A city school-meals authority needs a floor-standing automatic cooking robot for stir-fries and soups, because its kitchens cannot find enough wok cooks. It buys by open tender. A kitchen helper loads prepared food, picks a recipe and takes out the served dish; the machine adds, cooks, mixes, serves and rinses by itself.

The kitchens are steamy and greasy, and surfaces are sprayed down by hand. The authority's own technicians do repairs, so wearing parts must be reachable with the cabinet in place. Opening the cooking space must stop heat and motion. A power failure must not release loaded food or spill the batch.

The maker is a stainless catering-equipment shop. It cannot machine large welded frames, and has tooling money for only a few small moulds.

| Need | Target or limit |
|---|---|
| Batch | 3 kg usual, 5 kg maximum |
| Main ingredients | four, 1.5 l each, added separately |
| Late addition | one, 0.2 l |
| Liquids, dosed automatically | six seasonings at 1.5 l, oil 3 l, starch slurry 0.8 l kept from settling |
| Serving dish | Gastronorm 2/3, 65 deep (EN 631) |
| Electrical supply | 380 V three-phase, 8.8 kW |
| Water | G1/2 inlet, G1 1/4 waste, backflow protection to EN 1717 |
| Overall width, fittings included | 1,200 mm |
| Overall depth | 850 mm, to roll sideways through kitchen doorways |
| Height, under the extraction hood | 1,950 mm |
| Empty mass | 240 kg |
| Volume | 300 a year |
| Price ex works | US$12,000 |

**Design reasoning**

**A vessel that does its own stirring**

Heat comes first. Five litres of soup from 20 to 100 °C takes 5 × 4.19 × 80 = 1.7 MJ, so 8 kW needs 210 s before losses. I give the heater 8 kW of the 8.8 and run everything else on the rest.

The obvious vessel is an open wok with a driven stirrer. Stir-fried food needs room to fall, so I want about 20 l gross for 5 kg. A wok 150 mm deep with that volume is 560 mm wide. Its stirrer would stand over the mouth that the ingredients fall into, and must lift away before serving: a third axis. A deep pot that spins about its own centre line and tilts needs two. Mine is 320 mm inside and 285 mm deep, with two rods that turn with it and lift the food.

A turning, tilting pot cannot sit on a hot plate, so I use induction through a glass-ceramic bowl. The pot is therefore magnetic: DC01 steel, 3.04 mm, spun and oxidised black. A 4.76 mm base is welded on and its bore reamed true to the rim afterwards.

At the stir-frying tilt of 60° from upright, gravity across the axis is 9.81 × sin 60° = 8.5 m/s². At 60 rpm the wall asks for 6.28² × 0.16 = 6.3 m/s², so food still falls back. Lifting all 5 kg at the wall takes 5 × 9.81 × 0.16 = 7.8 N m. A 200 W motor on a 40:1 worm reducer is rated at 15.

The pot hangs from two 6005 bearings 30 mm apart. With about 15 kg acting 176 mm in front of the first, that bearing sees 147 × 206 / 30 = 1.0 kN, against a static rating near 5.8.

**Tilting without boring the frame**

The shop cannot bore a welded cabinet, so one through-shaft in machined seats is out. Two stub trunnions are piloted in turned bosses on the pot's housing, and run in self-aligning flange bearings that absorb the weldments' error. This also serves the price.

All 5 kg at the rim's inner edge, 256 mm from the axis, would ask 12.6 N m. The 5:1 planetary and 80:1 worm drive is rated at 65. The remaining 52 N m would hold the roughly 39 kg unit even if its centre of mass lay 135 mm off the axis. At 80:1 the worm should hold the batch when power fails.

The left bearing carries about 220 N. The right one also bears the 6 kg tilt drive and the pull of its torque arm, 65 / 0.0975 = 670 N at rated torque. At the drive's 110 N m peak that pull would be 1.1 kN, over the 1 kN of the arm's rubber bush, so I limit the driver's current to 90 N m at the trunnion, which pulls 90 / 0.0975 = 920 N. The worm's efficiency varies, so that limit has to be set by measured torque. The bearings' 40 mm bore comes from the cables. The left trunnion is bored 35 mm for coil leads, motor leads and cooling air. With 220 N acting 47 mm from its flange, the tube sees 10 N m / 2,600 mm³ = 4 MPa. Tilt stops at 140°, so a loop of cable does the work of slip rings.

The rim sweeps a radius of 271 mm toward the doors. The housing's drive cover sweeps about 260 mm toward the rear wall and clears it by 24 mm. Together they largely set the cabinet's depth. In serving, the lip travels from y 104 to y 387, measured back from the doors. The pan opens from 66 to 394. A full pot throws its first soup farther forward, so a removable chute behind the door leads it back.

**Four ingredients through one opening**

A fixed block of four cells would cover about three quarters of the mouth, leave little room for late additions and liquids, and put two cells out of reach behind the others. I turn the cells instead. Each holds 1.9 l, and at its station lies wholly within 142 mm of the pot's axis, inside the 160 mm mouth. The cells form two boxes that slide out by hand at the front. A separate arm swings a 0.24 l cup over the opening.

Both turn on vertical axes, so the drives meet inertia and friction. A loaded hopper of 0.25 kg m² reaching 30°/s in 0.2 s needs 0.65 N m; the arm needs less. One module serves both: a 3.5 N m worm motor, a 2:1 gear pair and two 6004 bearings, rated at 6 N m. Five kilos in one box, 70 mm off axis, loads those bearings with 3.4 N m / 18 mm = 190 N. A full box drawn out by hand can load them several times as much, still far below their static rating near 5 kN. A third such motor drives a deflector directly: 2 kg of food on its tip, 114 mm out, asks 2.2 N m of the 3.5.

Electromagnets holding the flaps would drop everything in a power cut. A full cell puts 2 × 9.81 × 0.068 = 1.3 N m on its flap, more than its 0.6 N m closing spring, so a sprung hook carries the food. An 80 N lead-screw actuator first pushes the hook aside, then the flap. At its shortest lever of 31 mm, the spring's rated torque needs 19 N.

**Wet side, dry side**

Seven tanks slide onto plug-in couplings in the base, and a beaker on a magnetic stirrer holds the starch. In the eight peristaltic pumps the liquids touch only the hose. The electrics stand in the right column behind a bulkhead and partition, with cables through rubber membranes. Mains water enters a break tank with an air gap; a pump feeds the chamber nozzle and hand gun from there.

**What 300 a year allows**

Press tools would never pay. The frame is 30 × 30 × 1.5 mm tube, TIG welded; skins are mostly 1.21 mm stainless 304, laser-cut and folded, with straight bends and corner seams welded where water stands. Moulds go to the tanks and the pot's outer seal. At 1,800 small tanks a year a tool is justified; it asks for 1° of draft and an even 2.8 mm wall. Motors, reducers, bearings, pumps, coil, generator and slides are bought.

Frame, chamber and deck are welded first, then water parts, the late-addition arm and electrics go in. The pot unit is built on the bench and enters from the front; its trunnions are pushed in from the sides. Hopper, tanks, panels and doors follow. For service, pot and seal come out through the housing's mouth. So does the 340 mm coil unit, through a 341 mm opening: tight, but the housing stays in place if tolerances leave that 0.5 mm all round, which has to be worked out.

**Check against the tender**

- Batch: drives and bearings carry 5 kg by calculation; whether 5 kg of stir-fry stays in the pot at 60° is to be tested. Soup is the compromise: I estimate 5 l stays in up to 50° of tilt, but only 3.7 l at 60°. Pouring through the chute is to be tested.
- Ingredients: met, 1.9 l a cell and 0.24 l in the cup.
- Liquids: volumes met, about 1.8 l and 4.2 l to the brim, and a 1 l stirred beaker. Whether its 5 W stirrer keeps starch from settling is to be tested.
- Dish: met; the tray takes the GN 2/3-65 pan. Five litres of soup nearly fill its 5.5 l and could scald a helper who draws the drawer in haste, so the controller pours such a batch into two pans, one after the other.
- Supply: 380 V met. The draw is to be tested, since drive peaks on top of 8 kW may briefly pass 8.8 kW; the controller cuts back the heater while they last.
- Water: met for G1/2 inlet and G1 1/4 waste. Backflow protection isn't shown: EN 1717 asks for an air gap of at least 20 mm, but the break tank's inlet and overflow hoses are drawn only 15 mm apart in height. The inlet must be raised or the overflow lowered, then tried with the float valve stuck open. How clean the one chamber nozzle rinses the pot is to be tested.
- Size: met, 1,064 wide over sauce holder and hose, 762 deep over screen and mains gland, 1,742 high, all as drawn; the guard and hoods to come must stay within 1,200, 850 and 1,950.
- Mass: 190 kg by estimate; a piece-by-piece sum comes nearer 217. Both lie under 240, but without guard and hoods, so the limit isn't shown to hold until these are drawn and a complete cabinet is weighed. Four swivel castors of 200 kg let it roll sideways on a flat floor. Filled, the cabinet carries some 35 kg more: 5 kg of food, 16 l in tanks and beaker, 12 l in break tank and sauce vessel. If one castor lifts at the 240 kg limit, the two beside it share nearly all of 275 kg, about 138 kg each. Castors of 100 kg would be 38 kg over their rating; two of these carry 400 kg.
- Stopping: missed. Door, drawer and stop button act through a two-channel safety relay, which is to be tested, but the hopper turns in the open above the deck, pushing with 6 / 0.155 = 39 N at its handle, or twice that at peak, and a hand can reach the turning pot through the deck's uncovered opening. Both need a risk assessment, and a guard round hopper, late-addition arm and opening whose door stops heat and motion through the same relay, its switch in series with the chamber door's because the relay's three inputs are taken. The guard's shape, its door for boxes and cup, and its mass have to be worked out; with the hoods for the grilles it must fit in the 23 kg left under the mass limit. The model that follows has neither guard nor hoods yet; both hold up its release.
- Power failure: met for closed cells and cup, by hooks and spring (the cup's food asks 0.24 × 9.81 × 0.047 = 0.11 N m of 0.5); that the tilt worm holds a full pot is to be tested.
- Steam and spray: missed for a direct jet, otherwise to be tested. The electrics have their own dry bay, but its grilles are IP54, good for splashes and not for a direct jet. Grilles and bay fan must get hoods that keep one out (IPX5), also from below; their shape has to be worked out together with the cooling air, which they throttle.
- Repair in place: provided for; to be tried by technicians.
- Volume: the processes suit 300 a year.
- Price: not costed; parts and shop hours must be priced against US$12,000 before release. Folded sheet, self-aligning bearings and the shared feeder drive serve it.

Other weak spots: the boxes are lifted at 1.4 m and above, high for a short helper, who could drop a full one; a broad, firm step with a non-slip top and feet must come with the cabinet, and isn't in the model yet. I estimate 2.3 mm of boom sag with full cells, out of 6 mm between flap hinges and the tray's lid screws. The other 3.7 mm must cover the hopper's tilt and the welding error, both still to be worked out. The outer seal wears and must be renewed.

design.py (build123d, millimetres) builds the pieces and their assembly, and ends with product, the parts list, where each made piece names the folder of its shop programs. Its other words: bodies: what moves as one, the first standing still; joins: how the copies of a body hold; joints: a tree, each at 0 in the pose drawn; stops: copies that meet at the end of a range; loops: pins that close a linkage; couples: gears, screws, belts and cables; followers: pushed along until they touch; springs: their two ends; cables: drawn only; order: each copy with the way it comes from, and how far; show: about six seconds of the product at work; along: threaded on before the wire is fixed; carries: the load of its use; yearly: how many are made in a year; spec: the ratings, loads, sizes and flows of such a product; drives: what moves each axis; tools: tool points with their payload; unit: two parts of one bought reducer or screw; tolerances: datums, sizes and fits that matter, by piece. Part 1 of 8:

FILE: design.py
"""Automatic cooking robot cabinet: a spinning, tilting induction pot under a four-cell hopper."""
import math
from collections import namedtuple

from build123d import *


# ---- Stock
THIN, SKIN, DECK_T, SHEET, BRACKET, PLATE, SLAB = 0.91, 1.21, 1.52, 1.9, 3.04, 4.76, 9.53  # sheet gauges
BEND_R = {THIN: 1, SKIN: 1.5, DECK_T: 1.6, SHEET: 2, BRACKET: 4}  # inside radius on the brake
TUBE, TUBE_WALL, TUBE_R, BEARING_PLATE = 30, 1.5, 3, 6.35
RUBBER_T, SQUEEZED_T = 2, 1.6  # flat seals, free and fitted
RIVET_HEAD, LARGE_RIVET_HEAD = 0.5, 0.6  # panels and catches bear on the heads of rivet nuts
CLEARANCE = {3: 3.4, 4: 4.5, 5: 5.5, 6: 6.6, 8: 9, 12: 13.5}
PITCH = {3: 0.5, 4: 0.7, 5: 0.8, 6: 1, 8: 1.25, 12: 1.75}
LEAD_IN, SUNK_HEAD = 0.5, 13.44  # the countersink of ISO 10642 M6
SHOULDER_D, SHOULDER_L, PIVOT_HOLE = 6, 3.3, 6.25  # latches and door stays turn on shoulder screws

# ---- Frame: x from the left face, y from the doors' face, z from the floor
WIDTH, DEPTH, BASE, TOP = 719, 690, 115, 1273.5
DECK, FLOOR = TOP + DECK_T, BASE + TUBE + SHEET
FRAME_FRONT, MAIN_BAY, HALF = 27, 497, TUBE / 2
LEFT_X, MID_X, RIGHT_X, INSET_X = HALF, MAIN_BAY + HALF, WIDTH - HALF, SKIN + RIVET_HEAD + HALF
RIGHT_FACE, REAR_FACE = WIDTH + RIVET_HEAD + SKIN, DEPTH + RIVET_HEAD + THIN
DECK_LIP, LIP_GAP, PANEL_TOP = 11, 0.5, TOP - 2  # the deck's right and rear edges are turned down over the panels
DECK_X, DECK_Y = (0, RIGHT_FACE + LIP_GAP + DECK_T), (FRAME_FRONT, REAR_FACE + LIP_GAP + DECK_T)
FRONT_Y, REAR_Y, MAST_RAIL_Y = FRAME_FRONT + HALF, DEPTH - HALF, 592
BOTTOM_Z, TOP_Z = BASE + HALF, TOP - HALF
HOLDER_RAIL_Z, BASIN_RAIL_Z, LOWER_RAIL_Z, UPPER_RAIL_Z = 310, 480, 869, 1019
POST_L, SIDE_RAIL_L = TOP - BASE, DEPTH - FRAME_FRONT - 2 * TUBE
MAIN_RAIL_L, COLUMN_RAIL_L = MAIN_BAY - TUBE, WIDTH - MAIN_BAY - 2 * TUBE
POST_VENT_Z = (536, 563, 590, 617)
CASTOR_X, CASTOR_Y, CASTOR_TRAIL, WHEEL_D, WHEEL_W, CASTOR_BEAM_W = (74, 618), (78, 635), 28, 75, 50, 90

# ---- Front
DOOR_W, DOOR_T, DOOR_SWING, GLASS_T = 524, 24, 110, 4
TANK_DOOR_Z, FRONT_RAIL_Z, DRAWER_Z, CHAMBER_DOOR_Z = (BASE, 462), (465, 511), (514, 637), (640, 1275)
CENTRE = 285  # of the chamber, its pot and its windows
CHAMBER_WINDOW, CHAMBER_WINDOW_Z = (352, 475, 48), 958.5  # width, height, corner radius
TANK_WINDOW, TANK_WINDOW_Z, TANK_WINDOW_EDGE, GASKET_T = (393, 200, 22), 272, 15, 2
DRAWER_PULL, DRAWER_PULL_SLOT, DRAWER_PULL_Z = (179, 58), (139, 30), 576
PULL_DEPTH, PULL_UNDERCUT = 20, 10  # the fingers hook up behind the drawer pull's face
GRIP_X, GRIP_W, GRIP_Y = 440, 120, 4  # a notch in each door's free flange leaves 23 mm for the fingers
DOOR_SEAL_X, DOOR_SEAL_W, DOOR_SEAL_TOP, DOOR_SEAL_PRESS = (65, 503), 5, 1253, 1.2
DRIP_Z, DRIP_L, DRIP_FALL = (668, 537), 36, 20  # on the chamber door and the drawer front
COLUMN_X, COLUMN_TOP, COLUMN_LAP = (532, WIDTH + SKIN), 1291, 36
STARCH_DOOR_X, STARCH_DOOR_Z, STARCH_WINDOW, STARCH_WINDOW_AT = (548, WIDTH), (515, 821), (67, 261, 8), (652.5, 668)
STARCH_PULL, STARCH_PULL_SLOT, STARCH_PULL_XZ = (58, 92), (23, 57), (580, 668)
STARCH_BAY_X, STARCH_BAY_REAR, STARCH_SHELF_Z, STARCH_CUP_XY = MAIN_BAY + TUBE, 150, (505, 828), (640, 92)
STARCH_HOSE_XY = (STARCH_CUP_XY[0] + 25, STARCH_CUP_XY[1])
STARCH_CUP, STARCH_CUP_Z, STARCH_LID_H, STARCH_KNOB_D = (85, 220), 34, 30, 16
POD_X, POD_Z, POD_OUT = (535, 717.5), (992, 1264), (2.5, 40)  # the screen's pod stands out 40 at its foot
POD_LEAN = math.degrees(math.atan2(POD_OUT[1] - POD_OUT[0], POD_Z[1] - POD_Z[0]))
SCREEN, SCREEN_ACTIVE, SCREEN_BODY, SCREEN_X = (166, 250, 10), (135, 217), (120, 190), 627
USB_COVER, USB_CUT, USB_XZ, BUTTON_D, BUTTON_XZ = (65, 22), (55, 15), (600, 935), 44, (677, 935)
HINGE_OUT, HINGE_Y, CATCH_X = 5.5, 25.5, MID_X - 1
CHAMBER_HINGE_Z, TANK_HINGE_Z, STARCH_HINGE_Z = (715, 1200), (175, 405), (565, 770)
HINGE_STOP = 120  # only the small starch door reaches its hinges' stop; stays end the swing of the two wide doors
DOOR_STAY_XY, DOOR_STAY_Z, DOOR_STAY_L, DOOR_STAY_W = (105, 13), (1261, 130), 200, 16  # each pivots on the frame, and its end runs in a track in the door

# ---- Chamber, basin and drawer
CHAMBER_X, CHAMBER_Z = (2 * CENTRE - MAIN_BAY, MAIN_BAY), (BASIN_RAIL_Z + HALF, TOP)
CHAMBER_W, CHAMBER_REAR = CHAMBER_X[1] - CHAMBER_X[0] - 2 * SKIN, DEPTH - TUBE
BASIN_Z, BASIN_H, BASIN_FRONT_H, BASIN_FALL = 452, 63, 42, 1  # its floor at the front, its rims, and its fall to the rear in degrees
DRAIN_Y, WASTE_XY, WELL_D, WELL_H, WELL_FLOOR = 610, (CENTRE, 555), (70, 82), 10, 4  # the waste lies in a well at the basin's low end
SILL_L, SILL_FALL = 38, 20  # leads what drips from the door and the drawer into the basin
SLIDE_L, SLIDE_H, SLIDE_T, SLIDE_Z, SLIDE_Y, DRAWER_TRAVEL = 600, 35, 12.7, 560, 30, 450
SLIDE_HOLES, FLAG = (50, 250, 480), 36
PAN, PAN_RIM, PAN_H = (325, 354), 12, 65  # Gastronorm 2/3, EN 631
DISH_Y, DISH_TRAY_Z, DISH_TRAY_REAR, FINGER_NOTCH = 230, 585, 500, (370, 90)  # the pan opens from y 66 to 394
CHUTE_YZ, CHUTE_L, CHUTE_FALL, CHUTE_SIDE = (38, 715), 92, 50, 22  # a full pot throws its first soup as far forward as y 49 at this height; the chute leads it back into the pan
CHUTE_PIN, CHUTE_PIN_YZ = (8, 8), [(-25, -13), (25, -13)]  # it hangs on two pins in each wall, and lifts off for washing
CHUTE_COLLAR = (16, 2)  # keeps the chute off the wall, so that water runs down behind it
NOZZLE_YZ, DRAWER_SENSOR_YZ, MAST_CABLE_YZ, LIGHT_CABLE_YZ = (171, 1160), (350, 606), (644, 1225), (80, 1225)
FUME_YZ, FILTER_CASE, FILTER, BLOWER_UP, FUME_OUTLET, FUME_OUTLET_Y = (565, 1152), (132, 176, 50), (104, 150, 40), 18, (60, 66), 622
OUTLET_FLANGE, OUTLET_HOLES, FUME_SLOT = (106, 75, 9), (46, 25), 6.5  # the fume unit is screwed on gaskets to wall and deck; slots take up the weldment's tolerance
DRIP_TRAY, DRIP_TRAY_YZ, DRIP_TRAY_FALL, DRIP_VALVE_HOLE = (196, 158, 25), (557, 962), 1, 12  # under the fume unit; it drains into the chamber through a check valve

# ---- Left and right sides
LEFT_PANEL_Y, LEFT_PANEL_Z = (58, 659), (147.5, 1242.5)
SIDE_PULL, SIDE_PULL_Y, SIDE_PULL_Z, LOCK_YZ = (26, 82), (103, 593), 927, (202, 839)
SHIELD_Y, SHIELD_Z, SHIELD_OUT = (318, 462), (686, 968), 50
HOLDER_XY, HOLDER_D, HOLDER_Z, HOLDER_BLOCK_Y, HOLDER_BLOCK_Z, HOLDER_BLOCK_OUT = (-131, 170), 236, 194, (70, 260), (180, 326), 16
HOLDER_SCREW_Y, HOLDER_REST_Z = (100, 230), 195  # the block hangs on one rail and leans on another
HOLDER_STUD_YZ, SKIRT_SCREW_Y = (91, 243), (70, 255)  # screw heads on the holder's block and on the bottom rail
GUARD_R, GUARD_Z, GUARD_WIRE, GUARD_POST_D, VESSEL_D, VESSEL_H = 110, 323.5, 5, 6, 210, 190
RIGHT_PANEL_FRONT, GUN_XY, GUN_HOOK_Z, GUN_HOOK_TIP, GUN_HOOK_LIP, ELBOW_Z = 40.5, (756, 65), 1015, 776, 16, 412
HOSE_Z, HOSE_TURNS, HOSE_COIL_R, HOSE_D, HOSE_BEND_R = (497, 895), 21, 27, 9, 12
HOSE_PITCH = (HOSE_Z[1] - HOSE_Z[0]) / HOSE_TURNS
HOSE_LEAN = math.atan(HOSE_PITCH / (2 * math.pi * HOSE_COIL_R))
HOSE_TAIL = HOSE_BEND_R * (1 - math.sin(HOSE_LEAN))  # how far each straight end stands beside the coil's end
ELBOW_YZ = (GUN_XY[1] + 2 * HOSE_TAIL, ELBOW_Z)
STOP_YZ, GLAND_XZ, GRILLE, GRILLE_CUT = (100, 1205), (620, 590), 148, 125

# ---- Deck
OPENING_X, OPENING_Y, RIM_D, RIM_FRONT = (195, 425), (195, 490), 8, 160
MAST_X, MAST_Y, MAST_TOP, COLLAR_TOP = (174, 265), (575, 670), 1639, 1312
MAST_TABS = [((MAST_X[0], MAST_X[0] + SHEET), (582, 602)), ((185, 255), (MAST_Y[1] - SHEET, MAST_Y[1])), ((MAST_X[1] - SHEET, MAST_X[1]), (582, 602))]  # through the deck onto its rails
FOOT_RIGHT, FOOT_TOP, CAP_TOP, CAP_R = 470, 1382, 1692, 20
COLLAR_SCREW_XZ, COLLAR_DRAIN = (189, 1370), (14, 3)  # a screw holds the collar's upper corner; a notch lets water out behind it
HEAD_X, HEAD_FRONT, HEAD_Z, HEAD_R = (333, 415), 337, (1628, 1742), 25
STACK_X, STACK_Y, STACK_TOP, STACK_WALL, STACK_R = (581, 657), (575, 690), 1702, 1.5, 4
PEDESTAL_X, PEDESTAL_Y, PEDESTAL_TOP = (517, 619), (184, 462), 1316
HOUSING_X, HOUSING_Y, HOUSING_TOP = (619, 707), (184, 560), 1391
BIN_X, BIN_Y, BIN_H, BIN_T = (613, 681), (437, 570), 86, 3
ARM_Y, ARM_Z, ARM_SECTION, ARM_KNEE, SPOUT_DROP, SPOUT_L = 240, 1301, (36, 20, 1.2, 2), 388, 50, 24
ARM_SLEEVE, ARM_SLEEVE_L = (40, 24, 1.8, 3.8), 27  # a socket on the pedestal takes the nozzle arm
RISER_X, ARM_FOOT_X, ARM_WAY = 565, 442, (32, 16)  # where the dosing hoses come up, and where the arm stands on the deck
DEFLECTOR_XYZ, DEFLECTOR_LEAN, DEFLECTOR_W, DEFLECTOR_H, DEFLECTOR_SWING = (323, 483, 1224), 18, 190, (-12, 114), 60
DEFLECTOR_SHAFT_D, DEFLECTOR_SHAFT_X, DEFLECTOR_FLAT = 14, (77, 507), 5
DEFLECTOR_FLAG_X, DEFLECTOR_FLAG, DEFLECTOR_EYE_R = 100, (34, 42), 40  # an angle on the shaft, which the home sensor sees so far from the axis
DEFLECTOR_SEAT = [x - DEFLECTOR_SHAFT_X[0] for x in (DEFLECTOR_FLAG_X, DEFLECTOR_XYZ[0] + DEFLECTOR_W / 2 + 2)]  # the flat, from the shaft's driven end

# ---- Hopper, about its axis: two boxes of two cells slide out sideways, from either side of a core that holds the flaps' actuators
HOPPER_XY, HOPPER_TOP_D, HOPPER_FLATS, HOPPER_FLOOR_Z = (374, 375), 334, 266, 1413
BOX_HALF, BOX_R, BOX_WALL, BOX_PLAY, BOX_TRAVEL = (116, 129), 30, 5, 0.5, 120
CORE_HALF, CORE_Z, BOX_RAIL_H, BOX_MAGNET, BOX_MAGNET_Z = 25, 1455, 10, (25, 8), 1570
COLLAR_D, COLLAR_H, COLLAR_BORE, COLLAR_Z, BOX_BAR_D = 14, 20, 6.1, (1443, 1510, 1577), 5
BOX_RAIL_END, BOX_RAIL_RAMP, BOX_RIM_LEAD = 98, (12, 4), 3  # ramps and chamfers lead a box's rim in
HANDLE_X, HANDLE_D = 146, 12  # an upright grip on each box, with 24 mm behind it for the fingers
TIE_XY, TIE_D, TIE_L = (BOX_HALF[0] + COLLAR_D / 2, 94), 6, 198
WINDOW_PLATE_W, WINDOW_PLATE_Y, WINDOW_PLATE_BOTTOM, HOPPER_WINDOW, HOPPER_WINDOW_Z = 170, 135, 1440, (69, 112, 6), 1532
HANGER_D, HANGER_X, HANGER_BOTTOM = 15, 46, 1452
FLAP_AXIS, FLAP_X, FLAP_W, FLAP_EDGE, FLAP_SWING, KNUCKLE_D, FLAP_HINGE_L = 131, 58.5, 109, 5, 70, 10, 100
KNUCKLE_DROP = KNUCKLE_D / 2 + 0.2  # the hinge's axis lies so far under the flap's face

# ---- Cranks and latches of the flaps, from the hinge along the flap and up from its face
# The actuator's flat end pushes a roller that swings evenly to both sides of square, so that the rod is loaded along its axis only.
HALF_SWING, CRANK_R, TRAY_CRANK_R, ROLLER_D, LUG_GAP = math.radians(FLAP_SWING / 2), 38, 43.5, 8, 5.7  # the lug stands so far beside the rod's axis
ROLLER_UW = (CRANK_R * math.cos(HALF_SWING), CRANK_R * math.sin(HALF_SWING) - KNUCKLE_DROP)
TRAY_ROLLER_UW = (-TRAY_CRANK_R * math.sin(HALF_SWING), TRAY_CRANK_R * math.cos(HALF_SWING) - KNUCKLE_DROP)
FLAP_LEVER, TRAY_LEVER = (r * (1 + math.cos(HALF_SWING)) / 2 for r in (CRANK_R, TRAY_CRANK_R))
# A sprung hook hangs through each cell's flap. The rod's first 5 mm push it aside, and the rod's flank keeps it there until the flap is shut again.
LATCH_UW, LATCH_SWING, LATCH_STEM, LATCH_BITE, LATCH_NOSE, LATCH_SLOT = (50, 35), 16, (2, 7), 3, (-12.6, -9.3), (21, 6)
LATCH_POST_D, LATCH_PIN_D, LATCH_PIN_DROP, LATCH_WIRE = 9, 4, 24, 0.8

# ---- Flap actuator; its nose is screwed through a plate whose outer face is z = 0, and its rod comes out along -z
ACTUATOR_D, ACTUATOR_L, ACTUATOR_THREAD, PUSHER_D, STROKE = 16, 102, 18, 10, 50
ACTUATOR_NOSE, ACTUATOR_HEXAGON, PUSHER_OUT = 4, 19, 14.8  # how far the nose stands out; the spanner's seat behind the plate; the rod's end when it is in

# ---- Secondary tray, about its axis: a lift-out cup in the end of a welded arm, whose lid is screwed on a gasket
TRAY_XY, TRAY_FLOOR_Z, TRAY_SWING = (566, 425), 1326.5, 70
TRAY_X, TRAY_Y, TRAY_H, TRAY_STEP = (-49, 36), (-239, 28), 68, (8, 11)
TRAY_WALL_Y, TRAY_SLOT_Z, TRAY_WALL_H = (-171, -106.5, -26), (20, 58), TRAY_H - SKIN
CUP_X, CUP_Y, CUP_WALL, CUP_R = (-47.5, 12.5), (-237.5, -157.5), 1.5, 4  # tube 60 x 80
CUP_PLAY, CUP_GUIDE_H = 0.3, 30  # a plate under the cup's rim guides it between the arm's walls
TRAY_FLAP_AXIS, TRAY_HINGE_L, TRAY_PUSH_X = -151, 50, 22  # the actuator pushes a roller on the flap's tail
LID_SEAT_Z, LID_POST_D, LID_POSTS = TRAY_H - SHEET - SQUEEZED_T, 8, [(x, y) for x in (-36, 2) for y in (-88, 15)]
HUB_SEAL, HUB_COLLAR = (46, 62, 7), (68, 9)

# ---- Feeder drive, the same over the hopper and under the tray; z = 0 is the face that it is screwed to
GEAR_MODULE, GEAR_TEETH, PINION_TEETH, GEAR_Z, BACKLASH = 1.5, 40, 20, (35, 43), 0.15
GEAR_CENTRES = GEAR_MODULE * (GEAR_TEETH + PINION_TEETH) / 2
NECK_D, NECK_Z, NECK_PCD, NECK_SINK, FEEDER_BORE, FEEDER_END = 46, (-24.5, -10), 35, (7.6, 6), 9, 47
GEAR_HUB_D, GEAR_BORE, PINION_HUB_D, PINION_L, HOME_PIN_D, HOME_PIN_L = 26.5, 20.05, 20, 15, 4, 12
MOTOR_PLATE_Z, MOTOR_POSTS, HOME_R = 53, [(x, y) for x in (-26, 26) for y in (-29, 86)], 22
GEARBOX, GEARBOX_END, GEARBOX_HOLES, MOTOR_SHAFT = (58, 40, 33), 18, [(x, y) for x in (-35, 13) for y in (-15, 15)], (8, 22)

# ---- Tilting unit, about the crossing of the tilt and spin axes; z points to the pot's mouth
TILT_YZ, TILT, TILT_RANGE, DOSING_TILT = (375, 944), 60, (0, 140), 20  # degrees from upright: it is loaded at 0, its mouth is under the spout at 20, it stir-fries at 60 and holds 5 l of soup up to 50
POT_R, POT_RIM_R, POT_Z, POT_FLAT, POT_T, POT_LIP_R = 160, 183, (-85, 200), 45, BRACKET, 6
BOWL_R = POT_R - POT_FLAT
BOWL_Z = POT_Z[0] + BOWL_R
CRADLE_HALF, CRADLE_Y, CRADLE_Z, CRADLE_R = 190, (-235, 205), (-121, 140), 27
CRADLE_INSIDE = CRADLE_HALF - BRACKET
SEAL_R, PRESS_PLATE_R, PRESS_SCREW_R, STAY_XY, STAY_D = (170.5, 186), 168, 177, (133, 159), 10  # the coil comes out through the housing's mouth
SEAL_LIP_H, SEAL_BEAD, SEAL_PRESS = 14, 5.4, 2.5  # the outer seal's lip is so much smaller than the pot, which run-out, sag and screw play move by 1.4 at most
SEAL_T, SEAL_FITTED = 4, 3.2  # its flange
BACK_RIB, BACK_RIB_Y = (336, 30), 45.5  # two ribs beside the spindle's cartridge keep the loaded pot from tipping the back plate
CLAW_D, CLAW_T, CLAW_PIN_R, CLAW_PIN_D, SPIGOT_D, SPIGOT_THREAD, POT_HOLE = 56, 8, 20, 8, 20, 18, 20.5
CLAW_Z = POT_Z[0] - POT_T - PLATE
BLOCK_D, BLOCK_H, BOTTOM_SEAL_D, SPIGOT_SHORT, SPIGOT_FIT = 50, 12.5, 33, 1, 0.04  # the spigot ends short, so that the screw clamps the pot metal to metal
HUB_D, HUB_H, ROD_D, ROD_TOP, ROD_ANGLES = 40, 12, 8, 120, (180, 285)
DOWEL_D, DOWEL_R, DOWEL_L, GROOVES = 3, 7, 10, 0.08  # a grooved pin is so much thicker than its hole
HUB_Z = POT_Z[0] + BLOCK_H
SPINDLE_Z = (-227, HUB_Z - SPIGOT_SHORT)
ROD_R, ROD_START = BOWL_Z - HUB_Z - HUB_H / 2, HUB_D / 2 - 8
COIL_SPAN, COIL_FEET, EYE_XY, EYE_D = 62, (70, 100), (104, 0), 14  # the infrared sensor sees the middle of the heated band
GLASS_R, WINDING_R, FORMER_R = (BOWL_R + 6, BOWL_R + 10), (BOWL_R + 13, BOWL_R + 21), BOWL_R + 26  # insulation lies between glass and winding, and goes on up to the mouth
CUT_OUT_XY, CUT_OUT_D, COIL_HUB_R, COIL_SEAL_Z = (-90, 52), 16, 41, -107.5  # the thermal cut-out faces the heated band; the former's hub is sealed on the cartridge's nose
WEEP_YZ, WEEP_GROMMET = (-200, -8), (12, 8)  # what passes the outer seal stays in the coil's closed cup, and drains into the chamber
COVER, COVER_POSTS, COVER_POST_D, FAN_XY, LEAD_HOLE_XY = (350, 160, 127), [(-100, -64), (100, 64)], 10, (-112, 0), (-158, 60)
DUCT_Y, DUCT_W, DUCT_H, AIR_BLOWER, AIR_BLOWER_Y = (-231, 42), 90, 15, (97, 94, 33), -181  # cooling air comes in from the left bay, through the cable trunnion and this duct
VALVE_HOLE, AIR_VALVES, DRAIN_VALVES = 40, [(-112, 0), (112, 0)], [(0, -150), (0, 150)]  # it leaves by check valves in the drive cover and the back plate
COMB, COMB_WAYS = (60, 12), {"cradle": (-21, 4), "spin motor": (-12, 7), "coil 1": (-2, 7), "coil 2": (8, 7), "cut-out": (17, 3), "earth": (24, 3)}  # grips the leads where they leave the duct: y, diameter

# ---- Trunnions, measured along the tilt axis from the pot's centre line
# Each is piloted in a boss of the housing and bolted to it, and runs in a self-aligning flange bearing: frame and housing need no machining once they are welded.
BOSS_OUT, BOSS_D, BOSS_SPIGOT, TRUNNION_D, TRUNNION_BORE, TRUNNION_FIT = 196, 80, 72, 40, 35, 0.03
FLANGE_D, FLANGE_OUT, FLANGE_PCD, CABLE_TRUNNION_END, HOME_YZ = 72, 203, 58, 277, (70, -45)
BEARING_SEAT = CENTRE - INSET_X - HALF - TUBE  # the bearing plates' outer faces
RIGHT_PLATE_Y, LEFT_PLATE_W, PLATE_HOLE, WALL_SEAL_HOLE = (-106, 90), 180, 84, 76
UNIT_L, UNIT_H, UNIT_BOLTS, UNIT_FOOT, UNIT_BODY = 175, 100, 144, 15.5, 36  # UCFL208
INSERT_D, INSERT_Z, INSERT_SCREW_Z, INSERT_SCREWS = 53, (2, 51.2), 43, (0, 120)
TORQUE_POST_D, TORQUE_BUSH, TORQUE_SLEEVE_L = 20, (20, 12), 9  # the reducer rides on its trunnion, and its torque arm is held in a rubber bush

# ---- Bearings and their cartridges
Bearing = namedtuple("Bearing", "bore outside width inner")
Cartridge = namedtuple("Cartridge", "bearing nose_d nose body_d height pcd screw seat seal")  # seat: the first bearing's depth behind the nose
FEEDER_CARTRIDGE = Cartridge(Bearing(20, 42, 12, 27), 47, 4, 64, 28, 56, 4, 2, None)  # 6004
SPIN_CARTRIDGE = Cartridge(Bearing(25, 47, 12, 32), 56, 19, 84, 34, 72, 5, 11, (30, 42, 7))  # 6005
LIP = 2
SPACER_STEP, SPACER_PLAY, SPACER_MATCH = 6, 0.2, 0.02  # an outer spacer's bore is so much smaller than its bearings; each spacer's play on its seat, and the tolerance of its length
SPACER_LAND, SPACER_RELIEF, SPACER_GAP = 2.5, 1, 0.5  # an inner spacer bears on the inner rings only, and runs clear of the outer rings and of their spacer
MOTOR_POST, SPIN_POST = (8, 5), (12, 6)  # spacer tubes: outside, bore

# ---- Worm reducers, sizes 30 and 50
Reducer = namedtuple("Reducer", "centres half below width bore key pcd screw motor_d motor_l stand posts")
SPIN_REDUCER = Reducer(30, 40, 57, 58, 14, (5, 5, 25), 65, 6, 57, 95, 43, [(-52, -34), (-52, 34), (52, 34), (52, 12)])
TILT_REDUCER = Reducer(50, 60, 84, 87, 25, (8, 7, 50), 85, 8, 60, 150, 54, [(-88, 42)])
GEAR_KEY = (4, 4, 10)  # width, height, length, DIN 6885
KEY_DEPTH = {4: 2.5, 5: 3, 8: 4}

# ---- Tanks and pumps
TANK_PITCH, FIRST_TANK_X, TANKS, TANK_Y, TANK_Z, TANK_WALL, TANK_DRAFT = 50, 117, 6, (36, 286), (179, 379), 2.8, 1
TANK_X = [FIRST_TANK_X + TANK_PITCH * i for i in range(TANKS)] + [FIRST_TANK_X + TANK_PITCH * (TANKS + 0.5)]
TANK_W, OIL_TANK_W = TANK_PITCH - 2, 2 * TANK_PITCH - 2
DIP_Y, DIP_D, DIP_BORE, DIP_Z, DIP_BEND_R = (262, 298), 8, 6, (184, 398), 16  # each dip tube plugs into its coupling as the tank is pushed home
LID_L, LID_TAB = TANK_Y[1] - TANK_Y[0] + 2 * (SKIN + BEND_R[SKIN]) + 0.4, (30, 22)
LID_GUIDE, LID_PLAY = (190, 9), 0.4  # two flanges inside the tank's mouth centre the lid and its dip tube
FUNNEL = (18, 7)  # each coupling's mouth catches a tube that is 5 mm off
HOOP_Y, HOOP_H, HOOP_D, HOOP_R = (70, 250), 70, 5, 10
DOCK_TOP, COUPLING_L, DOSING_D = 409, 20, 7  # the dosing hoses are 7 x 5
DOCK_LEG, DOCK_FLANGE, DOCK_LIP, DOCK_RELIEF = 22, 45, 20, 3
PUMP_X, PUMP_Y, PUMP_Z, PUMP_PLATE_X = [114 + TANK_PITCH * i for i in range(TANKS + 2)], 345, 240, (80, 496)
WATER_TANK_XY, WASH_PUMP_XY, VALVE_XY, INLET_XY = (145, 545), (370, 510), [(455, 600), (455, 450)], (455, 530)
PUMP_HEAD, PUMP_PORT, OVERFLOW_XY = 26, 45, (270, 505)

# ---- Electrics. They stand in a dry bay, behind a bulkhead and beside a partition; water and dosing hoses run outside it, and the fume unit hangs over a drip tray.
BULKHEAD_Y, PARTITION_X, UNDER_BASIN, ENTRY_T, ENTRY_LAP = 262, MAIN_BAY + TUBE - TUBE_R, 435, 3, 6
BULKHEAD_ENTRY, BULKHEAD_WAYS = (618, 700, 98, 16), {"door": (576, 4), "light": (583, 4), "screen": (590, 4), "screen supply": (597, 4), "stirrer": (640, 3), "stop": (650, 5), "button": (659, 4)}  # x, z, size of the opening; x, diameter
PARTITION_ENTRY = (475, UNDER_BASIN - 4, 290, 26)  # y, z, size of the opening
PARTITION_WAYS = {  # y, z, diameter
    "key": (340, UNDER_BASIN, 3), "drawer": (350, UNDER_BASIN, 4), "cut-out": (372, UNDER_BASIN, 3), "earth": (383, UNDER_BASIN, 3), "coil 1": (395, UNDER_BASIN, 7), "coil 2": (407, UNDER_BASIN, 7), "spin motor": (420, UNDER_BASIN, 7),
    "cradle": (430, UNDER_BASIN, 4), "pumps": (440, UNDER_BASIN - 8, 6), "wash valve": (450, UNDER_BASIN - 8, 4), "deflector home": (495, UNDER_BASIN, 4), "deflector motor": (483, UNDER_BASIN, 5),
    "wash pump": (575, UNDER_BASIN - 8, 5), "inlet valve": (600, UNDER_BASIN - 8, 4)}
MAST_WAYS = {"hopper motor": (-3, 2.5, 5), "hopper home": (3.5, 3, 3), "hopper flaps": (1, -3.5, 4)}  # off the grommets' middle; diameter
GENERATOR, GENERATOR_XY = (130, 320, 260), (613, 446)
GENERATOR_FAN_Y, GENERATOR_FINS_Z, BAY_FAN_YZ, BAY_OUTLET_Z = 75, 180, (400, 1060), 490  # a filter fan blows fresh air through the bay
INTAKE, EXHAUST, FOAM_T, FOAM_FITTED, FOAM_W = ((292, 140), (266, 116)), ((136, 156), (108, 132)), 6, 4, 10  # the generator breathes through ducts of its own: size, opening
PANEL_Y, PANEL_Z, PANEL_EAR_Y, DIN_Z = (270, 650), (466, 846), 480, 795
SUPPLY_YZ, SCREEN_SUPPLY_YZ, BOARD_YZ, DRIVER_YZ = (392, 655), (330, 535), (495, 534), [(548, 660), (614, 660)]
BOARD, BOARD_HOLES, STANDOFF_D, STANDOFF_H = (190, 110, 1.6), [(x, side * y) for x, y in ((-89, 49), (6, 34), (89, 49)) for side in (-1, 1)], 4.2, 10
DIN_UNITS = {  # width, y
    "Breaker": (72, 610), "Surge protector": (72, 537), "Contactor": (54, 473), "Fuse holder": (18, 436), "Blower relay": (18, 417), "Terminal block": (54, 380),
    "Drive fuse": (18, 343), "Drive contactor": (36, 315), "Safety relay": (22.5, 285)}
SUPPLY, SCREEN_SUPPLY, EARTH_XY, GROMMET = (240, 115, 41), (99, 82, 30), (665, 645), (20, 15)  # grommet: hole, bore
SMALL_GROMMET, STARCH_GROMMET, PLUG_HOLE = (10, 6), (12, DOSING_D), 14
PLUGS = {  # the main board's sockets: ways, x, y; those of supply and safety relay have a spare way, so that no other lead fits them
    "supply": (3, -74, 44), "hopper motor": (6, -58, 44), "hopper flaps": (4, -40, 44), "hopper home": (3, -26, 44), "tray motor": (6, -9, 44), "tray flap": (4, 8, 44), "tray home": (3, 22, 44),
    "tilt home": (3, 35, 44), "contactor": (2, 47, 44), "blower": (2, 58, 44), "drivers": (4, 72, 44),
    "drive contactor": (2, -71, 12), "deflector motor": (6, -58, -44), "deflector home": (3, -41, -44), "cradle": (4, -27, -44), "key": (2, -14, -44), "inlet valve": (2, -3, -44), "wash valve": (2, 8, -44), "stirrer": (2, 19, -44),
    "generator": (3, 31, -44), "pumps": (4, 50, -44), "wash pump": (2, 72, -44),
    "screen": (3, -86, 27), "light": (2, -86, 13), "button": (4, -86, -2), "safety relay": (5, -86, -19),
}

UP, DOWN, LEFT, RIGHT, FRONT, REAR = (0, 0, 1), (0, 0, -1), (-1, 0, 0), (1, 0, 0), (0, -1, 0), (0, 1, 0)
ON, UNDER = (Align.CENTER, Align.CENTER, Align.MIN), (Align.CENTER, Align.CENTER, Align.MAX)
HERE = Location()


def mid(pair):
    return (pair[0] + pair[1]) / 2


def span(pair):
    return pair[1] - pair[0]


def corners(x, y):
    return [(a * x, b * y) for a in (-1, 1) for b in (-1, 1)]


def circle(d, count=4, start=45):
    return [(d / 2 * math.cos(a), d / 2 * math.sin(a)) for a in (math.radians(start + 360 * i / count) for i in range(count))]


def facing(origin, way, x_dir=None):
    """A place whose z points that way; on an upright face its y points up."""
    return Plane(origin, x_dir=x_dir or (RIGHT if abs(way[2]) == 1 else Vector(UP).cross(Vector(way))), z_dir=way).location


def spots(place, points, z=0):
    return [place * Pos(x, y, z) for x, y in points]


def front(x, z, y=0):
    return facing((x, y, z), FRONT)


def left(y, z, x=0):
    return facing((x, y, z), LEFT)


def right(y, z, x=RIGHT_FACE):
    return facing((x, y, z), RIGHT)


def rear(x, z, y=REAR_FACE):
    return facing((x, y, z), REAR)


# ---- Places. A sheet's origin is the middle of its outer face, a tube's the middle of one end.
FLIP = Rot(180, 0, 0)
POSTS = {(x, y): Pos(x, y, BASE) for x in (LEFT_X, MID_X, RIGHT_X) for y in (FRONT_Y, REAR_Y)}


def side_rail(x, z):
    return facing((x, FRONT_Y + HALF, z), REAR)


def cross_rail(x, y, z):
    return facing((x + HALF, y, z), RIGHT)


FLOOR_AT, DECK_AT = Pos(WIDTH / 2, (FRAME_FRONT + DEPTH) / 2, FLOOR), Pos(mid(DECK_X), mid(DECK_Y), DECK)
CHAMBER_Y = (FRAME_FRONT, CHAMBER_REAR)
LEFT_WALL_AT, RIGHT_WALL_AT = right(mid(CHAMBER_Y), mid(CHAMBER_Z), CHAMBER_X[0] + SKIN), right(mid(CHAMBER_Y), mid(CHAMBER_Z), CHAMBER_X[1])
BASIN_Y = (FRAME_FRONT + TUBE + 1, CHAMBER_REAR - THIN - BASIN_H * math.sin(math.radians(BASIN_FALL)))
BASIN_L, BASIN_FRONT_AT = span(BASIN_Y) / math.cos(math.radians(BASIN_FALL)), Pos(CENTRE, BASIN_Y[0], BASIN_Z) * Rot(-BASIN_FALL, 0, 0)
BASIN_AT, WELL_AT = BASIN_FRONT_AT * facing((0, BASIN_L / 2, 0), DOWN), BASIN_FRONT_AT * Pos(0, DRAIN_Y - BASIN_Y[0], -WELL_H)
SILL_AT = Pos(CENTRE, FRAME_FRONT + 0.5, FRONT_RAIL_Z[1]) * Rot(-SILL_FALL, 0, 0)
DRIPS_AT = [Pos(CENTRE, SKIN + THIN * math.sin(math.radians(DRIP_FALL)), z) * Rot(-DRIP_FALL, 0, 0) for z in DRIP_Z]
INTAKE_AT = left(GENERATOR_XY[1], FLOOR + GENERATOR[2] / 2, GENERATOR_XY[0] + GENERATOR[0] / 2 + FOAM_FITTED)
EXHAUST_AT = front(GENERATOR_XY[0], FLOOR + GENERATOR_FINS_Z, GENERATOR_XY[1] + GENERATOR[1] / 2 + FOAM_FITTED)
GRILLES_AT = [right(GENERATOR_XY[1] + side * (GENERATOR_FAN_Y + 1), INTAKE_AT.position.Z) for side in (-1, 1)] + [rear(GENERATOR_XY[0], z) for z in (EXHAUST_AT.position.Z, BAY_OUTLET_Z)]
BAY_FAN_AT, OUTLET_AT = right(*BAY_FAN_YZ), Pos(mid(STACK_X), FUME_OUTLET_Y, DECK)
DRIP_TRAY_AT = Pos(MAIN_BAY + DRIP_TRAY[2] * math.sin(math.radians(DRIP_TRAY_FALL)), *DRIP_TRAY_YZ) * Rot(0, -DRIP_TRAY_FALL, 0) * facing((DRIP_TRAY[0] / 2, 0, 0), DOWN)
DRIP_VALVE_AT = left(DRIP_TRAY_YZ[0], DRIP_TRAY_YZ[1] + DRIP_VALVE_HOLE / 2 + 2.5, CHAMBER_X[1] - SKIN)
CHUTE_AT = Pos(CENTRE, *CHUTE_YZ) * Rot(-CHUTE_FALL, 0, 0) * Pos(0, CHUTE_L / 2, 0)
CHUTE_PINS_AT = [CHUTE_AT * facing((side * (CHAMBER_W / 2 + SKIN), y, z), (-side, 0, 0)) for side in (-1, 1) for y, z in CHUTE_PIN_YZ]
BULKHEAD_AT, PARTITION_AT = front(0, 0, BULKHEAD_Y), right(0, 0, PARTITION_X)
LEFT_PANEL_AT, REAR_PANEL_AT = left(mid(LEFT_PANEL_Y), mid(LEFT_PANEL_Z)), rear((WIDTH - RIVET_HEAD - THIN) / 2, (BASE + PANEL_TOP) / 2)
RIGHT_PANEL_AT = right((RIGHT_PANEL_FRONT + DEPTH) / 2, (BASE + PANEL_TOP) / 2)
COLUMN_AT, STARCH_DOOR_AT = front(mid(COLUMN_X), (BASE + COLUMN_TOP) / 2), front(mid(STARCH_DOOR_X), mid(STARCH_DOOR_Z))
CHAMBER_DOOR_AT, TANK_DOOR_AT, DRAWER_AT = (front(DOOR_W / 2, mid(z)) for z in (CHAMBER_DOOR_Z, TANK_DOOR_Z, DRAWER_Z))
HOLDER_BLOCK_AT = left(mid(HOLDER_BLOCK_Y), mid(HOLDER_BLOCK_Z), -HOLDER_BLOCK_OUT)
POD_AT = Pos(mid(POD_X), 0, POD_Z[0])
SCREEN_AT = front(SCREEN_X, mid(POD_Z), -mid(POD_OUT)) * Rot(-POD_LEAN, 0, 0)
DISH_TRAY_AT = Pos(CENTRE, (SKIN + DISH_TRAY_REAR) / 2, DISH_TRAY_Z)
SLIDES_AT = [facing((CHAMBER_X[0] + SKIN, SLIDE_Y, SLIDE_Z), RIGHT, REAR), facing((CHAMBER_X[1] - SKIN, SLIDE_Y, SLIDE_Z), LEFT, REAR)]
LEFT_HINGES_AT = [Pos(-HINGE_OUT, HINGE_Y, z) for z in CHAMBER_HINGE_Z + TANK_HINGE_Z]
HINGES_AT = LEFT_HINGES_AT + [Pos(WIDTH + HINGE_OUT, HINGE_Y, z) * Rot(0, 180, 0) for z in STARCH_HINGE_Z]
DOOR_STAYS_AT = [Pos(*DOOR_STAY_XY, DOOR_STAY_Z[0]), Pos(*DOOR_STAY_XY, DOOR_STAY_Z[1]) * FLIP]  # z toward the door's nearer flange
STAY_GAP = (SHOULDER_L - BRACKET) / 2
CATCH_XZ = [(CATCH_X, mid(CHAMBER_DOOR_Z)), (CATCH_X, mid(TANK_DOOR_Z)), (563, 560)]
CATCH_Y = FRAME_FRONT - LARGE_RIVET_HEAD
CATCHES_AT, DOOR_SWITCH_AT = [front(x, z, y) for (x, z), y in zip(CATCH_XZ, (CATCH_Y, CATCH_Y, FRAME_FRONT + TUBE_R))], front(CATCH_X, 1100, CATCH_Y)
POST_GROMMET_AT = rear(CATCH_X, DOOR_SWITCH_AT.position.Z, FRAME_FRONT + TUBE)
CATCH_TAB_AT = front(MAIN_BAY + TUBE + 24, CATCH_XZ[2][1], FRAME_FRONT + TUBE_R)
CASTORS_AT = [Pos(x, y, BASE - PLATE) for y in CASTOR_Y for x in CASTOR_X]
MAST_AT, BOOM_AT = left(mid(MAST_Y), (DECK + MAST_TOP) / 2, MAST_X[0]), Pos(*HOPPER_XY, HEAD_Z[0] + SLAB)
MAST_SIDE_AT, MAST_COLLAR_AT = right(mid(MAST_Y), (DECK + HEAD_Z[0]) / 2, MAST_X[1]), Pos(MAST_X[0], mid(MAST_Y), DECK)
HEAD_AT = Pos(mid(HEAD_X), HEAD_FRONT, HEAD_Z[0])
HEAD_LEFT_AT, HEAD_RIGHT_AT = right(HEAD_FRONT, HEAD_Z[0], HEAD_X[0] + SKIN), right(HEAD_FRONT, HEAD_Z[0], HEAD_X[1])
PEDESTAL_AT = Pos(mid(PEDESTAL_X), mid(PEDESTAL_Y), PEDESTAL_TOP)
TRAY_DRIVE_AT = Pos(*TRAY_XY, TOP - PLATE) * FLIP
FEEDERS_AT = [BOOM_AT, TRAY_DRIVE_AT]

FEEDER_MOTOR_AT = facing((0, GEAR_CENTRES, MOTOR_PLATE_Z + BRACKET), DOWN, FRONT)
PINION_AT = Pos(0, GEAR_CENTRES, GEAR_Z[0]) * Rot(0, 0, 180 / PINION_TEETH)
HOPPER_TOP_AT, HOPPER_FLOOR_AT = BOOM_AT * Pos(0, 0, NECK_Z[0]), Pos(*HOPPER_XY, HOPPER_FLOOR_Z)
HOPPER_TOP_Z = HOPPER_TOP_AT.position.Z - SLAB
BOX_Z = (HOPPER_FLOOR_Z + BRACKET, HOPPER_TOP_Z - BOX_PLAY - PLATE)
HOPPER_AT, TURNED = Pos(*HOPPER_XY), [HERE, Rot(0, 0, 180)]
BOXES_AT = [HOPPER_AT * turn for turn in TURNED]  # each box lies along its own +x
COLLARS_AT = [box * Pos(TIE_XY[0], side * TIE_XY[1], z) for box in BOXES_AT for z in COLLAR_Z for side in (-1, 1)]
COLLAR_SCREW_AT, COLLAR_BAR_Z = right(0, 4.5, COLLAR_D / 2), COLLAR_H - 4.5
HANGER_Y = WINDOW_PLATE_Y + SHEET + HANGER_D / 2
TRAY_AT = Pos(*TRAY_XY, TRAY_FLOOR_Z)
CELLS_AT = [HOPPER_FLOOR_AT * turn for turn in (TURNED[0], TURNED[1], TURNED[1], TURNED[0])]
CELL_SIDES = (1, -1, 1, -1)  # front right, rear right, rear left, front left
FLAPS_AT = [cell * Pos(side * FLAP_X, -FLAP_AXIS) for cell, side in zip(CELLS_AT, CELL_SIDES)] + [TRAY_AT * Pos(mid(CUP_X), TRAY_FLAP_AXIS, TRAY_STEP[1]) * TURNED[1]]
ACTUATORS_AT = [cell * Pos(side * CORE_HALF / 2, FLAP_LEVER - FLAP_AXIS, CORE_Z - HOPPER_FLOOR_Z) for cell, side in zip(CELLS_AT, CELL_SIDES)]
ACTUATORS_AT += [TRAY_AT * rear(TRAY_PUSH_X, TRAY_STEP[1] - KNUCKLE_DROP + TRAY_LEVER, TRAY_WALL_Y[1])]


def in_cells(x, u, w, inward=False):
    """A place beside each cell's flap, so far from the core's middle plane. It looks to the cell's right, or inward to that plane."""
    return [cell * facing((side * x, u - FLAP_AXIS, w), (-side, 0, 0) if inward else RIGHT) for cell, side in zip(CELLS_AT, CELL_SIDES)]


LUG_X, LATCH_X = CORE_HALF / 2 + LUG_GAP, CORE_HALF / 2
LUGS_AT, LATCHES_AT = ([p * Pos(0, 0, BRACKET / 2) for p in places] for places in (in_cells(LUG_X + BRACKET / 2, 0, 0), in_cells(LATCH_X, *LATCH_UW)))
TAIL_AT = TRAY_AT * left(TRAY_FLAP_AXIS, TRAY_STEP[1], TRAY_PUSH_X + LUG_GAP)
ROLLERS_AT = in_cells(LUG_X, *ROLLER_UW, inward=True) + [TAIL_AT * Pos(*TRAY_ROLLER_UW)]
LATCH_POST_L, LATCH_PIN_L = CORE_HALF - LATCH_X - SHOULDER_L / 2, CORE_HALF - LATCH_X + BRACKET
LATCH_POSTS_AT = in_cells(CORE_HALF, *LATCH_UW, inward=True)
LATCH_PINS_AT = in_cells(CORE_HALF, LATCH_UW[0] + LATCH_STEM[0] - LATCH_PIN_D / 2, LATCH_UW[1] - LATCH_PIN_DROP, inward=True)
SHOULDERS_AT = ([p * Pos(0, 0, LATCH_POST_L + SHOULDER_L) for p in LATCH_POSTS_AT] + [s * Pos(DOOR_STAY_L, 0, STAY_GAP - SHOULDER_L) * FLIP for s in DOOR_STAYS_AT]
                + [s * Pos(0, 0, SHOULDER_L) for s in DOOR_STAYS_AT])
DEFLECTOR_AXIS = Pos(*DEFLECTOR_XYZ) * Rot(DEFLECTOR_LEAN, 0, 0)
DEFLECTOR_AT = DEFLECTOR_AXIS * facing((0, -DEFLECTOR_FLAT, mid(DEFLECTOR_H)), REAR)
DEFLECTOR_SHAFT_AT = DEFLECTOR_AXIS * Pos(DEFLECTOR_SHAFT_X[0] - DEFLECTOR_XYZ[0], 0, 0)
DEFLECTOR_MOTOR_AT = facing((CHAMBER_X[0], *DEFLECTOR_XYZ[1:]), RIGHT, UP)
DEFLECTOR_FLAG_AT = DEFLECTOR_AXIS * rear(DEFLECTOR_FLAG_X + DEFLECTOR_FLAG[0] / 2 - DEFLECTOR_XYZ[0], 0, -DEFLECTOR_FLAT)
DEFLECTOR_EYE_AT = DEFLECTOR_AXIS * left(-DEFLECTOR_EYE_R, 0, DEFLECTOR_FLAG_X - 2 - DEFLECTOR_XYZ[0])
TILT_AXIS = Pos(CENTRE, *TILT_YZ)
CRADLE_AT = TILT_AXIS * Rot(TILT, 0, 0)
RIGHT_PLATE_AT, LEFT_PLATE_AT = right(*TILT_YZ, CENTRE + BEARING_SEAT), left(*TILT_YZ, CENTRE - BEARING_SEAT)
TILT_SEATS = [RIGHT_PLATE_AT, LEFT_PLATE_AT]
DRIVE_SIDE, CABLE_SIDE = CRADLE_AT * facing((0, 0, 0), RIGHT, UP), CRADLE_AT * facing((0, 0, 0), LEFT, UP)  # z along the trunnion, x to the mouth
DUCT_AT, AIR_BLOWER_AT = (CRADLE_AT * right(y, 0, DUCT_H - CRADLE_INSIDE) for y in (mid(DUCT_Y), AIR_BLOWER_Y))
COMB_AT = CRADLE_AT * facing((COMB[1] / 2 - CRADLE_INSIDE, 0, -DUCT_W / 2), DOWN, REAR)
RIGHT_CHEEK_AT, LEFT_CHEEK_AT = (CRADLE_AT * facing((x, 0, 0), RIGHT) for x in (CRADLE_HALF, -CRADLE_INSIDE))
BACK_AT = CRADLE_AT * Pos(0, 0, CRADLE_Z[0]) * FLIP
COVER_AT = BACK_AT * Pos(0, 0, COVER[2])
TILT_REDUCER_AT, SPIN_REDUCER_AT = RIGHT_PLATE_AT * Pos(0, 0, TILT_REDUCER.stand + PLATE), BACK_AT * Pos(0, 0, SPIN_REDUCER.stand + PLATE)
TORQUE_BUSH_AT, WEEP_AT = TILT_REDUCER_AT * Pos(*TILT_REDUCER.posts[0]), BACK_AT * Pos(0, -WEEP_YZ[0])
PUMP_PLATE_AT, PUMPS_AT = front(mid(PUMP_PLATE_X), (FLOOR + PUMP_Z + 45) / 2, PUMP_Y), [front(x, PUMP_Z, PUMP_Y) for x in PUMP_X]
DOCK_Y = mid(TANK_Y) + LID_L / 2
DOCK_AT, COUPLINGS_AT = front(0, 0, DOCK_Y), [front(x, DIP_Z[1], DOCK_Y) for x in TANK_X]
PANEL_X = MAIN_BAY + TUBE + RIVET_HEAD + SHEET
PANEL_AT, BOARD_AT = right(mid(PANEL_Y), mid(PANEL_Z), PANEL_X), right(*BOARD_YZ, PANEL_X - SHEET + STANDOFF_H)
SUPPLY_AT, SCREEN_SUPPLY_AT, DRIVERS_AT = right(*SUPPLY_YZ, PANEL_X), right(*SCREEN_SUPPLY_YZ, PANEL_X), [right(*p, PANEL_X) for p in DRIVER_YZ]
DIN_AT, FUME_AT = right(mid(PANEL_Y), DIN_Z, PANEL_X), right(*FUME_YZ, MAIN_BAY)
GENERATOR_AT, WATER_TANK_AT, WASH_PUMP_AT, INLET_AT = (Pos(*p, FLOOR) for p in (GENERATOR_XY, WATER_TANK_XY, WASH_PUMP_XY, INLET_XY))
VALVES_AT, LIGHT_AT = [Pos(*p, FLOOR) for p in VALVE_XY], facing((CENTRE, FRONT_Y, TOP - TUBE - RIVET_HEAD), DOWN)
GROMMETS_AT = [right(*MAST_CABLE_YZ, MAIN_BAY), facing((mid(MAST_X), MAST_CABLE_YZ[0], TOP), DOWN, REAR)]
LIGHT_GROMMET_AT, HOME_GROMMET_AT = right(*LIGHT_CABLE_YZ, MAIN_BAY), left(TILT_YZ[0] + HOME_YZ[0], TILT_YZ[1] + HOME_YZ[1], MAIN_BAY - SKIN)
EARTHS_AT = [Pos(*EARTH_XY, FLOOR), CRADLE_AT * facing((-CRADLE_INSIDE, 64, -72), RIGHT, FRONT)]  # x along the lug
SHELF_AT, LINER_AT = Pos(MAIN_BAY + TUBE, FRAME_FRONT, 0), Pos(STARCH_BAY_X, FRAME_FRONT + HALF, STARCH_SHELF_Z[0] + SHEET)
LINER_PLUG_AT = right(SLIDE_Y + SLIDE_HOLES[0], SLIDE_Z, STARCH_BAY_X + SKIN)
STIRRER_AT = Pos(*STARCH_CUP_XY, STARCH_SHELF_Z[0] + SHEET)

# ---- Screws: each place is the middle of the face that the head bears on
Screws = namedtuple("Screws", "standard d length places")
BUTTON, CAP, SUNK, GRUB = "ISO7380", "ISO4762", "ISO10642", "ISO4026"
FOOT_T = 3  # of the bought units' fixing feet
GENERATOR_FEET, WATER_TANK_FEET, WASH_PUMP_FEET, VALVE_FEET = corners(45, 170), corners(60, 102), corners(34, 35), [(-22, 0), (22, 0)]
SUPPLY_HOLES, SCREEN_SUPPLY_HOLES, DRIVER_HOLES, FUME_HOLES = corners(75, 25), corners(37, 31), [(0, -52), (0, 52)], corners(60, 76) + [(-60, 0), (60, 0)]
SCREEN_HOLES, PUMP_HOLES, FAN_HOLES, STIRRER_HOLES, LIGHT_HOLES = corners(45, 105), [(0, -29), (0, 29)], [(-35.75, -35.75), (35.75, 35.75)], [(-30, 0), (30, 0)], [(-180, 0), (180, 0)]
BOOM_Z, AIR_BLOWER_HOLES = HEAD_Z[0] + SLAB / 2, [(-39, 34), (39, -34)]


def behind(place, t=SKIN):
    return place * Pos(0, 0, -t) * FLIP


def from_behind(place, points, thickness):
    return [behind(p, thickness) for p in spots(place, points)]


def each(places, points, z=0):
    return [p for place in places for p in spots(place, points, z)]


def cartridge_screws(c, length, places, standard=BUTTON, ring=BRACKET, start=0):
    return Screws(standard, c.screw, length, each(places, circle(c.pcd, start=start), c.height + ring))


FUME_SCREWS_AT, OUTLET_SCREWS_AT = from_behind(FUME_AT, FUME_HOLES, SKIN), spots(OUTLET_AT, corners(*OUTLET_HOLES))
SCREWS = {
    "Left panel screw": Screws(BUTTON, 4, 12, [left(y, LOWER_RAIL_Z) for y in SIDE_PULL_Y] + [left(y, HOLDER_RAIL_Z) for y in (*HOLDER_SCREW_Y, 630)]
                               + [left(y, BOTTOM_Z, -RIVET_HEAD) for y in SKIRT_SCREW_Y] + [left(*HOLDER_STUD_YZ, -HOLDER_BLOCK_OUT)]),
    "Right panel screw": Screws(BUTTON, 4, 12, [right(y, z) for y in (FRONT_Y + 6, REAR_Y) for z in (170, 480, 870, 1220)] + [right(360, z) for z in (BOTTOM_Z, TOP_Z)]),
    "Rear panel screw": Screws(BUTTON, 4, 12, [rear(x, z) for x in (MID_X, RIGHT_X) for z in (200, 700, 1190)] + [left(679, z, -RIVET_HEAD - THIN) for z in (160, 699, 1018, 1138, 1258)]),
    "Mast screw": Screws(BUTTON, 5, 12, [p for x in (184, 219, 254) for p in (front(x, BOOM_Z, MAST_Y[0]), rear(x, BOOM_Z, MAST_Y[1]))] + [left(y, BOOM_Z, MAST_X[0]) for y in (604, 646)]
                         + [front(*COLLAR_SCREW_XZ, MAST_Y[0] - SKIN)]),
    "Head screw": Screws(BUTTON, 4, 10, [front(x, BOOM_Z, HEAD_FRONT) for x in (342, 406)] + [p for y in (360, 540) for p in (left(y, BOOM_Z, HEAD_X[0]), right(y, BOOM_Z, HEAD_X[1]))]),
    "Feeder cartridge screw": cartridge_screws(FEEDER_CARTRIDGE, 35, FEEDERS_AT, start=45),
    "Motor plate screw": Screws(CAP, 4, 60, each(FEEDERS_AT, MOTOR_POSTS, MOTOR_PLATE_Z + BRACKET)),
    "Feeder motor screw": Screws(BUTTON, 4, 8, each([f * FEEDER_MOTOR_AT for f in FEEDERS_AT], GEARBOX_HOLES, BRACKET)),
    "Neck screw": Screws(CAP, 4, 16, each(FEEDERS_AT, circle(NECK_PCD), NECK_Z[1] - NECK_SINK[1])),
    "Pinion screw": Screws(GRUB, 4, 6, [f * PINION_AT * facing((9, 0, 11.5), RIGHT) for f in FEEDERS_AT]),
    "Collar screw": Screws(GRUB, 3, 4, [c * COLLAR_SCREW_AT for c in COLLARS_AT]),
    "Hanger screw": Screws(SUNK, 6, 20, spots(HOPPER_TOP_AT, corners(HANGER_X, HANGER_Y))),
    "Handle screw": Screws(BUTTON, 5, 12, [box * p for box in BOXES_AT for p in (Pos(HANDLE_X, 0, BOX_Z[1] + PLATE), Pos(HANDLE_X, 0, HOPPER_FLOOR_Z) * FLIP)]),
    "Tray lid screw": Screws(BUTTON, 4, 10, spots(TRAY_AT, LID_POSTS, TRAY_H)),
    "Deflector motor screw": Screws(BUTTON, 4, 6, spots(DEFLECTOR_MOTOR_AT, GEARBOX_HOLES, SKIN)),
    "Deflector screw": Screws(BUTTON, 4, 8, [DEFLECTOR_AXIS * front(x, 0, -DEFLECTOR_FLAT - DECK_T) for x in (-70, 0, 70)] + from_behind(DEFLECTOR_FLAG_AT, [(2, 0), (-10, 0)], DECK_T)),
    "Deflector grub screw": Screws(GRUB, 4, 5, [DEFLECTOR_SHAFT_AT * front(10, 0, -8)]),
    "Trunnion screw": Screws(BUTTON, 6, 16, each([DRIVE_SIDE, CABLE_SIDE], circle(FLANGE_PCD, 6, 0), FLANGE_OUT)),
